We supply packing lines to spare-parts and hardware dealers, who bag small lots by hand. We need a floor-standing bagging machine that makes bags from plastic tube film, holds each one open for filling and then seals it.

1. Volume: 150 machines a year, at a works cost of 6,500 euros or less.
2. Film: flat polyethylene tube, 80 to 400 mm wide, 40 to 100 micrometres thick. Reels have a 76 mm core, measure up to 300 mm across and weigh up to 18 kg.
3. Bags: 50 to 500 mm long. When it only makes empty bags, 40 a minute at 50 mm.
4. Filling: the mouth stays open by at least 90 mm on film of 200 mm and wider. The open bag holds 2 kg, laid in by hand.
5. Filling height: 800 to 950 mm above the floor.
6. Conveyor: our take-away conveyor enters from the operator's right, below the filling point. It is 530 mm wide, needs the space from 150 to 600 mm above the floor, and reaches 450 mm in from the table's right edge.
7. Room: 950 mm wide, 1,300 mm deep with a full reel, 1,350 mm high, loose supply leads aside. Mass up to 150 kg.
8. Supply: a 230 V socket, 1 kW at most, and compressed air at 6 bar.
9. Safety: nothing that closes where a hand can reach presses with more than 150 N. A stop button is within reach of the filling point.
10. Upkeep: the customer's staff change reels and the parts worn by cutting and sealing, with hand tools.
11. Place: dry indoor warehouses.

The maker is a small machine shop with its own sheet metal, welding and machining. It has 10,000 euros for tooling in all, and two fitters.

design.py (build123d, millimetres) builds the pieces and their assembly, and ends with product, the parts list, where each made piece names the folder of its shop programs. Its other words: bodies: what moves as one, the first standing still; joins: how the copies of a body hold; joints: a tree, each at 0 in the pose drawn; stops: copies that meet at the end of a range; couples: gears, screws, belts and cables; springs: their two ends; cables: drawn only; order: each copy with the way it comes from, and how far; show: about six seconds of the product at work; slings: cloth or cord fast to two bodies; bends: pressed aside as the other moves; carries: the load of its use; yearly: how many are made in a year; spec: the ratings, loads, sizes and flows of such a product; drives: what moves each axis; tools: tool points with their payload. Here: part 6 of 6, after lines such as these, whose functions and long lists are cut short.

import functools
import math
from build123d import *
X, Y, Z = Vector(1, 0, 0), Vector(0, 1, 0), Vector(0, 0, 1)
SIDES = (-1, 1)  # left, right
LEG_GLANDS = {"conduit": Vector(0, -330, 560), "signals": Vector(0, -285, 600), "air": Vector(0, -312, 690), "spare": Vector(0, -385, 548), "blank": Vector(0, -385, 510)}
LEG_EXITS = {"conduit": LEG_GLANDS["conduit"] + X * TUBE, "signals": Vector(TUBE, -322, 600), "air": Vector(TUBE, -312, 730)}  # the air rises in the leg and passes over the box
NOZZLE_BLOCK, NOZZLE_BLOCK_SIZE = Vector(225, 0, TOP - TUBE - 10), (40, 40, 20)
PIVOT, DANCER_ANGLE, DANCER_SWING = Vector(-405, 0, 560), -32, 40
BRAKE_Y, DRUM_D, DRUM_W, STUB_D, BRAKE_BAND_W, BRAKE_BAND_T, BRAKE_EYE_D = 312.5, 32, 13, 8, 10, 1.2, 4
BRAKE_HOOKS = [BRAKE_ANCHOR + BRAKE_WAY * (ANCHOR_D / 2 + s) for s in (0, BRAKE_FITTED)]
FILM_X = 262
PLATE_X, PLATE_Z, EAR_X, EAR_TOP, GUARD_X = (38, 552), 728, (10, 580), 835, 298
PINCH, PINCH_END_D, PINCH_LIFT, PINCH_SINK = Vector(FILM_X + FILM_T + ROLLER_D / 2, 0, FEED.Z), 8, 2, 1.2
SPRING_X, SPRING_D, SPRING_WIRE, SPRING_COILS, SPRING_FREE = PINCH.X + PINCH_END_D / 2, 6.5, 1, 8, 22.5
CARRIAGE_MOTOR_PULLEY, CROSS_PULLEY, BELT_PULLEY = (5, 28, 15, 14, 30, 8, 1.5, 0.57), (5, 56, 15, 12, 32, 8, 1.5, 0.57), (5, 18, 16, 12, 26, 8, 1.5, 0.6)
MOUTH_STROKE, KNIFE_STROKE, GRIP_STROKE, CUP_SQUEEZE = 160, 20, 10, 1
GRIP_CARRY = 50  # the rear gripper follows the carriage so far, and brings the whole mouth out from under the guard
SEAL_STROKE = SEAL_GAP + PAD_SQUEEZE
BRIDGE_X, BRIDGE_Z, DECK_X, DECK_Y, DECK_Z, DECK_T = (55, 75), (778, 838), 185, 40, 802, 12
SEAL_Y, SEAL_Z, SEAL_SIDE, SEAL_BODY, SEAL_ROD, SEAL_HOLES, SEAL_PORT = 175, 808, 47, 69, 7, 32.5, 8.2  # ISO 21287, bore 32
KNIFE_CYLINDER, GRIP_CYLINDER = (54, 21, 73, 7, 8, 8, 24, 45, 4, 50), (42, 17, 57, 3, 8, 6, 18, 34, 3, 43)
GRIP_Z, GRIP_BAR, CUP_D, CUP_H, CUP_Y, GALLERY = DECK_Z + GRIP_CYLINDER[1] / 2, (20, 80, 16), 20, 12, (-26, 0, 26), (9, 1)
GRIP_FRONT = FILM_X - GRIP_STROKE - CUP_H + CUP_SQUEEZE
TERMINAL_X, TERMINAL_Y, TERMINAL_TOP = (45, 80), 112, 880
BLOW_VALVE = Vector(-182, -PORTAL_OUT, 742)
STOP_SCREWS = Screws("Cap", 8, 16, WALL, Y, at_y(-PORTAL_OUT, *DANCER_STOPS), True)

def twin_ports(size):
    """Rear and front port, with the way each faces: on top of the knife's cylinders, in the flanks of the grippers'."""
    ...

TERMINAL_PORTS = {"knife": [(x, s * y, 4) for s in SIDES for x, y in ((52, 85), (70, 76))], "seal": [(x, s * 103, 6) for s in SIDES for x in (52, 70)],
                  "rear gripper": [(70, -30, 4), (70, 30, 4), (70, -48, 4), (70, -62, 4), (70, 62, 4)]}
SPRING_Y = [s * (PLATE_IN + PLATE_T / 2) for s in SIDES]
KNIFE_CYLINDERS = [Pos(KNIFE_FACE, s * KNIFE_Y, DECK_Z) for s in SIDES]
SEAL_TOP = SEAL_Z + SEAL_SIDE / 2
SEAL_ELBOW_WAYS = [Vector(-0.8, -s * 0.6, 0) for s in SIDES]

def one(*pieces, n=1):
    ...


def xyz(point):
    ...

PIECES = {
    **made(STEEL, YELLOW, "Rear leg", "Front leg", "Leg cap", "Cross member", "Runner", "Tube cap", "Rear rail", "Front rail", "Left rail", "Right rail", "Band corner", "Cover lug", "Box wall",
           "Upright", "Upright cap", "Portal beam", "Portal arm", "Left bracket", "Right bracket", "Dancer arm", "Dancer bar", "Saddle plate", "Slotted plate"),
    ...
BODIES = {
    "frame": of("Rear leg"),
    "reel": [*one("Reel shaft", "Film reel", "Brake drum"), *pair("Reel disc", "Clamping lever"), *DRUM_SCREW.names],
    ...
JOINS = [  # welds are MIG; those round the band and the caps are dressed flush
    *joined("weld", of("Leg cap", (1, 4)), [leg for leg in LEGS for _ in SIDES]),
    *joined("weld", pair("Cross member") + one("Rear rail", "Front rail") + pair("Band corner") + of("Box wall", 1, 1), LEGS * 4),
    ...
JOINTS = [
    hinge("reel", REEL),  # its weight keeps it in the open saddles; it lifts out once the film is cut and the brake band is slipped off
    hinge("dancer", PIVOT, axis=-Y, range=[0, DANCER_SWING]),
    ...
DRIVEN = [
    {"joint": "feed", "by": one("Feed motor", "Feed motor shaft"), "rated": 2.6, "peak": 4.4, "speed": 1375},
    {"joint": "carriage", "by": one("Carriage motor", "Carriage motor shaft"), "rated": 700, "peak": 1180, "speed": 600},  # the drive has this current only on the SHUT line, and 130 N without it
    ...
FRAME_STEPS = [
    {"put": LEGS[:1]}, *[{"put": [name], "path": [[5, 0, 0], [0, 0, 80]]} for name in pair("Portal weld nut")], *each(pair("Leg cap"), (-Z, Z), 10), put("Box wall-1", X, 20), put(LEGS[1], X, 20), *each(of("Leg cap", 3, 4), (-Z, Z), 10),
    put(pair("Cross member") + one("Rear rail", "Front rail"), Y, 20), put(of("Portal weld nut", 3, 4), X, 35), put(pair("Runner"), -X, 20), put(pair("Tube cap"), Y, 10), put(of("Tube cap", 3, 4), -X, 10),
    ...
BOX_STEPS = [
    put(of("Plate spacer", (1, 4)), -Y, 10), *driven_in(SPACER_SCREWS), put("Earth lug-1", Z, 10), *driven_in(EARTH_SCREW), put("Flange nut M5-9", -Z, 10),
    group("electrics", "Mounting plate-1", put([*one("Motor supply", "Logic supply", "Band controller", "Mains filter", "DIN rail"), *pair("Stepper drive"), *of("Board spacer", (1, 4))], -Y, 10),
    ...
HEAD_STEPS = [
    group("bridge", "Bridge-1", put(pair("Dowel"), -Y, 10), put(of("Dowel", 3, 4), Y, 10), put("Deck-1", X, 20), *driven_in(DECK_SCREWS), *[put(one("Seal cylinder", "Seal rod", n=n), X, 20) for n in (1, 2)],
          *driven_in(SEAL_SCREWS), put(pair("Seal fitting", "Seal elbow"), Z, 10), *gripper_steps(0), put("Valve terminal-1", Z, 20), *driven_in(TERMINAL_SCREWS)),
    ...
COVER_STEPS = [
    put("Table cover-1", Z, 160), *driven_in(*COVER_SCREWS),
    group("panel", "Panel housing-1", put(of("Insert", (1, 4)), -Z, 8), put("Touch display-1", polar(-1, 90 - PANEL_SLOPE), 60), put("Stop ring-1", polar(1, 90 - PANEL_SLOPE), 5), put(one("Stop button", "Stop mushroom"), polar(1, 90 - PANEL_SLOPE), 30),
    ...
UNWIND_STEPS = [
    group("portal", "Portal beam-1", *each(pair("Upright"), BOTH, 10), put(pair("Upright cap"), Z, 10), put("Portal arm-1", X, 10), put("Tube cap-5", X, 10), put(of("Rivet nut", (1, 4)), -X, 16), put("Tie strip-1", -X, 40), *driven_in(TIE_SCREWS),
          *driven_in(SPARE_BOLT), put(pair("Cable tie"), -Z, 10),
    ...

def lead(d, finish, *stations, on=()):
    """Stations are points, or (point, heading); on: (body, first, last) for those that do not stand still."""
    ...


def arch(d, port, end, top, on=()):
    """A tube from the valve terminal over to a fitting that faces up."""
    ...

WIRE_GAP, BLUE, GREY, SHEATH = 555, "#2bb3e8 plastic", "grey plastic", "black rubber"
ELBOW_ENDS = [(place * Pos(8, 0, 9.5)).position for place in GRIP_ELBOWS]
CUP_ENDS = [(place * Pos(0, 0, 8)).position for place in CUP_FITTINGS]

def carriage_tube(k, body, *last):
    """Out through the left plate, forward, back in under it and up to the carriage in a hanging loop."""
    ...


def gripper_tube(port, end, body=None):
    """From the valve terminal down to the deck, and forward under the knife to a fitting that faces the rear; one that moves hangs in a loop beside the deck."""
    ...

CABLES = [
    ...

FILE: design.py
    lead(8, GREY, (BLOW_VALVE + Vector(34, -36, 0), X), (-100, -320, 724), (LEG_GLANDS["air"] - X * 45, X), (LEG_GLANDS["air"] + X * 2, X), (LEG_EXITS["air"] - X * 2, (1, 0, 0.3)), ((72, -312, 765), Z), (62, -300, 820), ((58, -255, 853), Y), ((58, -TERMINAL_Y, 856), Y)),
    *[arch(6, TERMINAL_PORTS["seal"][2 * k], (BRIDGE_X[1] + SEAL_PORT, s * SEAL_Y, SEAL_TOP + 6), 917) for k, s in enumerate(SIDES)],
    *[lead(6, BLUE, ((70, s * 103, TERMINAL_TOP - 6), Z), ((86, s * 115, 908), (0.8, s * 0.6, 0)), ((99, s * 131, 884), -Z), ((98, s * 146, 860), (0, s * 0.4, -1)), (Vector(BRIDGE_X[1] + SEAL_BODY - SEAL_PORT, s * SEAL_Y, SEAL_TOP + 10.5) + way * 8, -way))
      for s, way in zip(SIDES, SEAL_ELBOW_WAYS)],
    *[arch(4, port, (place * Pos(outlet + Z * 6)).position, top, ("seal", 2, None)) for k, place in enumerate(KNIFE_CYLINDERS) for port, (outlet, _), top in zip(TERMINAL_PORTS["knife"][2 * k:], twin_ports(KNIFE_CYLINDER), (902, 914))],
    arch(4, TERMINAL_PORTS["rear gripper"][0], ELBOW_ENDS[0], 902),
    *[gripper_tube(port, end, "rear gripper" if k else None) for k, (port, end) in enumerate(zip(TERMINAL_PORTS["rear gripper"][1:], ELBOW_ENDS[1:3] + CUP_ENDS[:2]))],
    carriage_tube(0, "carriage", ((368, 0, 843), Y), (ELBOW_ENDS[3] + Z * 8, -Z), (ELBOW_ENDS[3], -Z)),
    carriage_tube(1, "carriage", ((345, -52, 841), Y), (ELBOW_ENDS[4] + Z * 8, -Z), (ELBOW_ENDS[4], -Z)),
    carriage_tube(2, "front gripper", ((330, 10, 831), Y), (338, 38, 822), (ELBOW_ENDS[5] + X * 20, -X), (ELBOW_ENDS[5], -X)),
    carriage_tube(3, "front gripper", ((336, 10, 838), Y), (354, 56, 822), (CUP_ENDS[2] + X * 12, -X), (CUP_ENDS[2], -X)),
    carriage_tube(4, "front gripper", (348, -120, 828), (352, -86, 815), (CUP_ENDS[3] + X * 12, -X), (CUP_ENDS[3], -X)),
]

product = {
    "name": "Bag forming, filling and sealing machine for 400 mm tubular film",
    "yearly": 150,
    "pieces": PIECES,
    "bodies": BODIES,
    "joins": JOINS,
    "joints": JOINTS,
    "stops": [
        {"joint": "dancer", "at": 0, "between": ["Dancer arm-1", STOP_SCREWS.names[0]]},
        {"joint": "dancer", "at": DANCER_SWING, "between": ["Dancer arm-1", STOP_SCREWS.names[1]]},
        {"joint": "carriage", "at": 0, "between": ["Buffer-1", "Stop block-1"]},
        {"joint": "carriage", "at": MOUTH_STROKE, "between": ["Buffer-3", "Stop block-3"]},
        {"joint": "seal", "at": SEAL_STROKE, "between": ["Heated bar-1", "Pressure pad-1"]},
    ],
    "couples": [
        {"follows": "feed rotor", "drive": "feed", "between": one("Feed motor pulley", "Feed pulley"), "belt": "Feed belt-1"},
        {"follows": "pinch roller", "drive": "feed", "between": ["Short roller-3", "Feed sleeve-1"], "friction": True},
        # the clamp is no wheel: it grips the belt's straight run
        {"follows": "cross shaft", "drive": "carriage", "ratio": 360 / (BELT_PULLEY[0] * BELT_PULLEY[1]), "between": one("Belt pulley", "Belt clamp"), "belt": "Carriage belt-1"},
        {"follows": "carriage rotor", "drive": "cross shaft", "between": one("Carriage motor pulley", "Cross shaft pulley"), "belt": "Stage belt-1"},
        *[{"follows": f"{side} belt idler", "drive": "cross shaft", "between": one("Idler pulley", "Belt pulley", n=n), "belt": f"Carriage belt-{n}"} for n, side in ((1, "left"), (2, "right"))],
    ],
    "springs": [{"copy": f"Pinch spring-{k + 1}", "from": ["pinch", [SPRING_X, y, PINCH.Z]], "to": ["frame", [GUARD_X, y, PINCH.Z]]} for k, y in enumerate(SPRING_Y)]
    + [{"copy": "Brake spring-1", "from": ["dancer", xyz(BRAKE_HOOKS[0] + Y * BRAKE_Y)], "to": ["frame", xyz(BRAKE_HOOKS[1] + Y * BRAKE_Y)]}],
    "slings": [["Dancer strap-1", "frame", "dancer"], ["Door stay-1", "frame", "door"]],
    # the film runs round the dancer's rollers and follows them
    "bends": [["Film web-1", name] for name in ("Long roller-3", "Long roller-4", "Dancer axle-1", "Dancer axle-2")],
    "drives": DRIVEN,
    "tools": [{"on": "Gripper bar-2", "at": [2 * FILM_X - GRIP_FRONT, 0, GRIP_Z], "payload_kg": 2}],
    "cables": CABLES,
    "order": FRAME_STEPS + BOX_STEPS + HEAD_STEPS + COVER_STEPS + UNWIND_STEPS,
    "show": [  # feed past the parted jaws; clamp and cut, while the upper band closes the next bag; bring the bag forward, open and fill; seal with the lower band, cool, and let go
        {"move": {"carriage": 20, "feed": 540, "reel": 290, "dancer": 25, "idler 1": 960, "idler 2": 960, "portal roller": 960, "head roller": 960, "measuring wheel": -490}, "seconds": 1.1},
        {"move": {"carriage": 0, "dancer": 0}, "seconds": 0.4},
        {"move": {"seal": SEAL_STROKE, "rear gripper": GRIP_STROKE, "front gripper": GRIP_STROKE}, "seconds": 0.5},
        {"move": {"knife": KNIFE_STROKE}, "seconds": 0.3},
        {"move": {"knife": 0}, "seconds": 0.3},
        {"move": {"seal": 0}, "seconds": 0.4},
        {"move": {"carriage": GRIP_CARRY, "rear gripper": GRIP_STROKE + GRIP_CARRY}, "seconds": 0.6},
        {"move": {"carriage": GRIP_CARRY + 85}, "seconds": 1},  # as far as the film of 160 opens
        {"move": {"carriage": 0, "rear gripper": 0}, "seconds": 1.3},
        {"move": {"seal": SEAL_STROKE, "rear gripper": GRIP_STROKE}, "seconds": 0.6},
        {"move": {"seal": 0, "rear gripper": 0, "front gripper": 0}, "seconds": 0.6},
    ],
    "carries": [{"on": ["Reel shaft-1"], "newtons": 180}],
    "spec": {"grams": 135000, "volts": 230, "watts": 1000, "hot": {"Heater-1": 170, "Heater-2": 170},
             "flows": [{"of": "air", "bar": 6, "in": xyz(NOZZLE_BLOCK - X * 8), "out": xyz(NOZZLE_BLOCK + Y * s * 8), "bore": 6} for s in SIDES]},
}
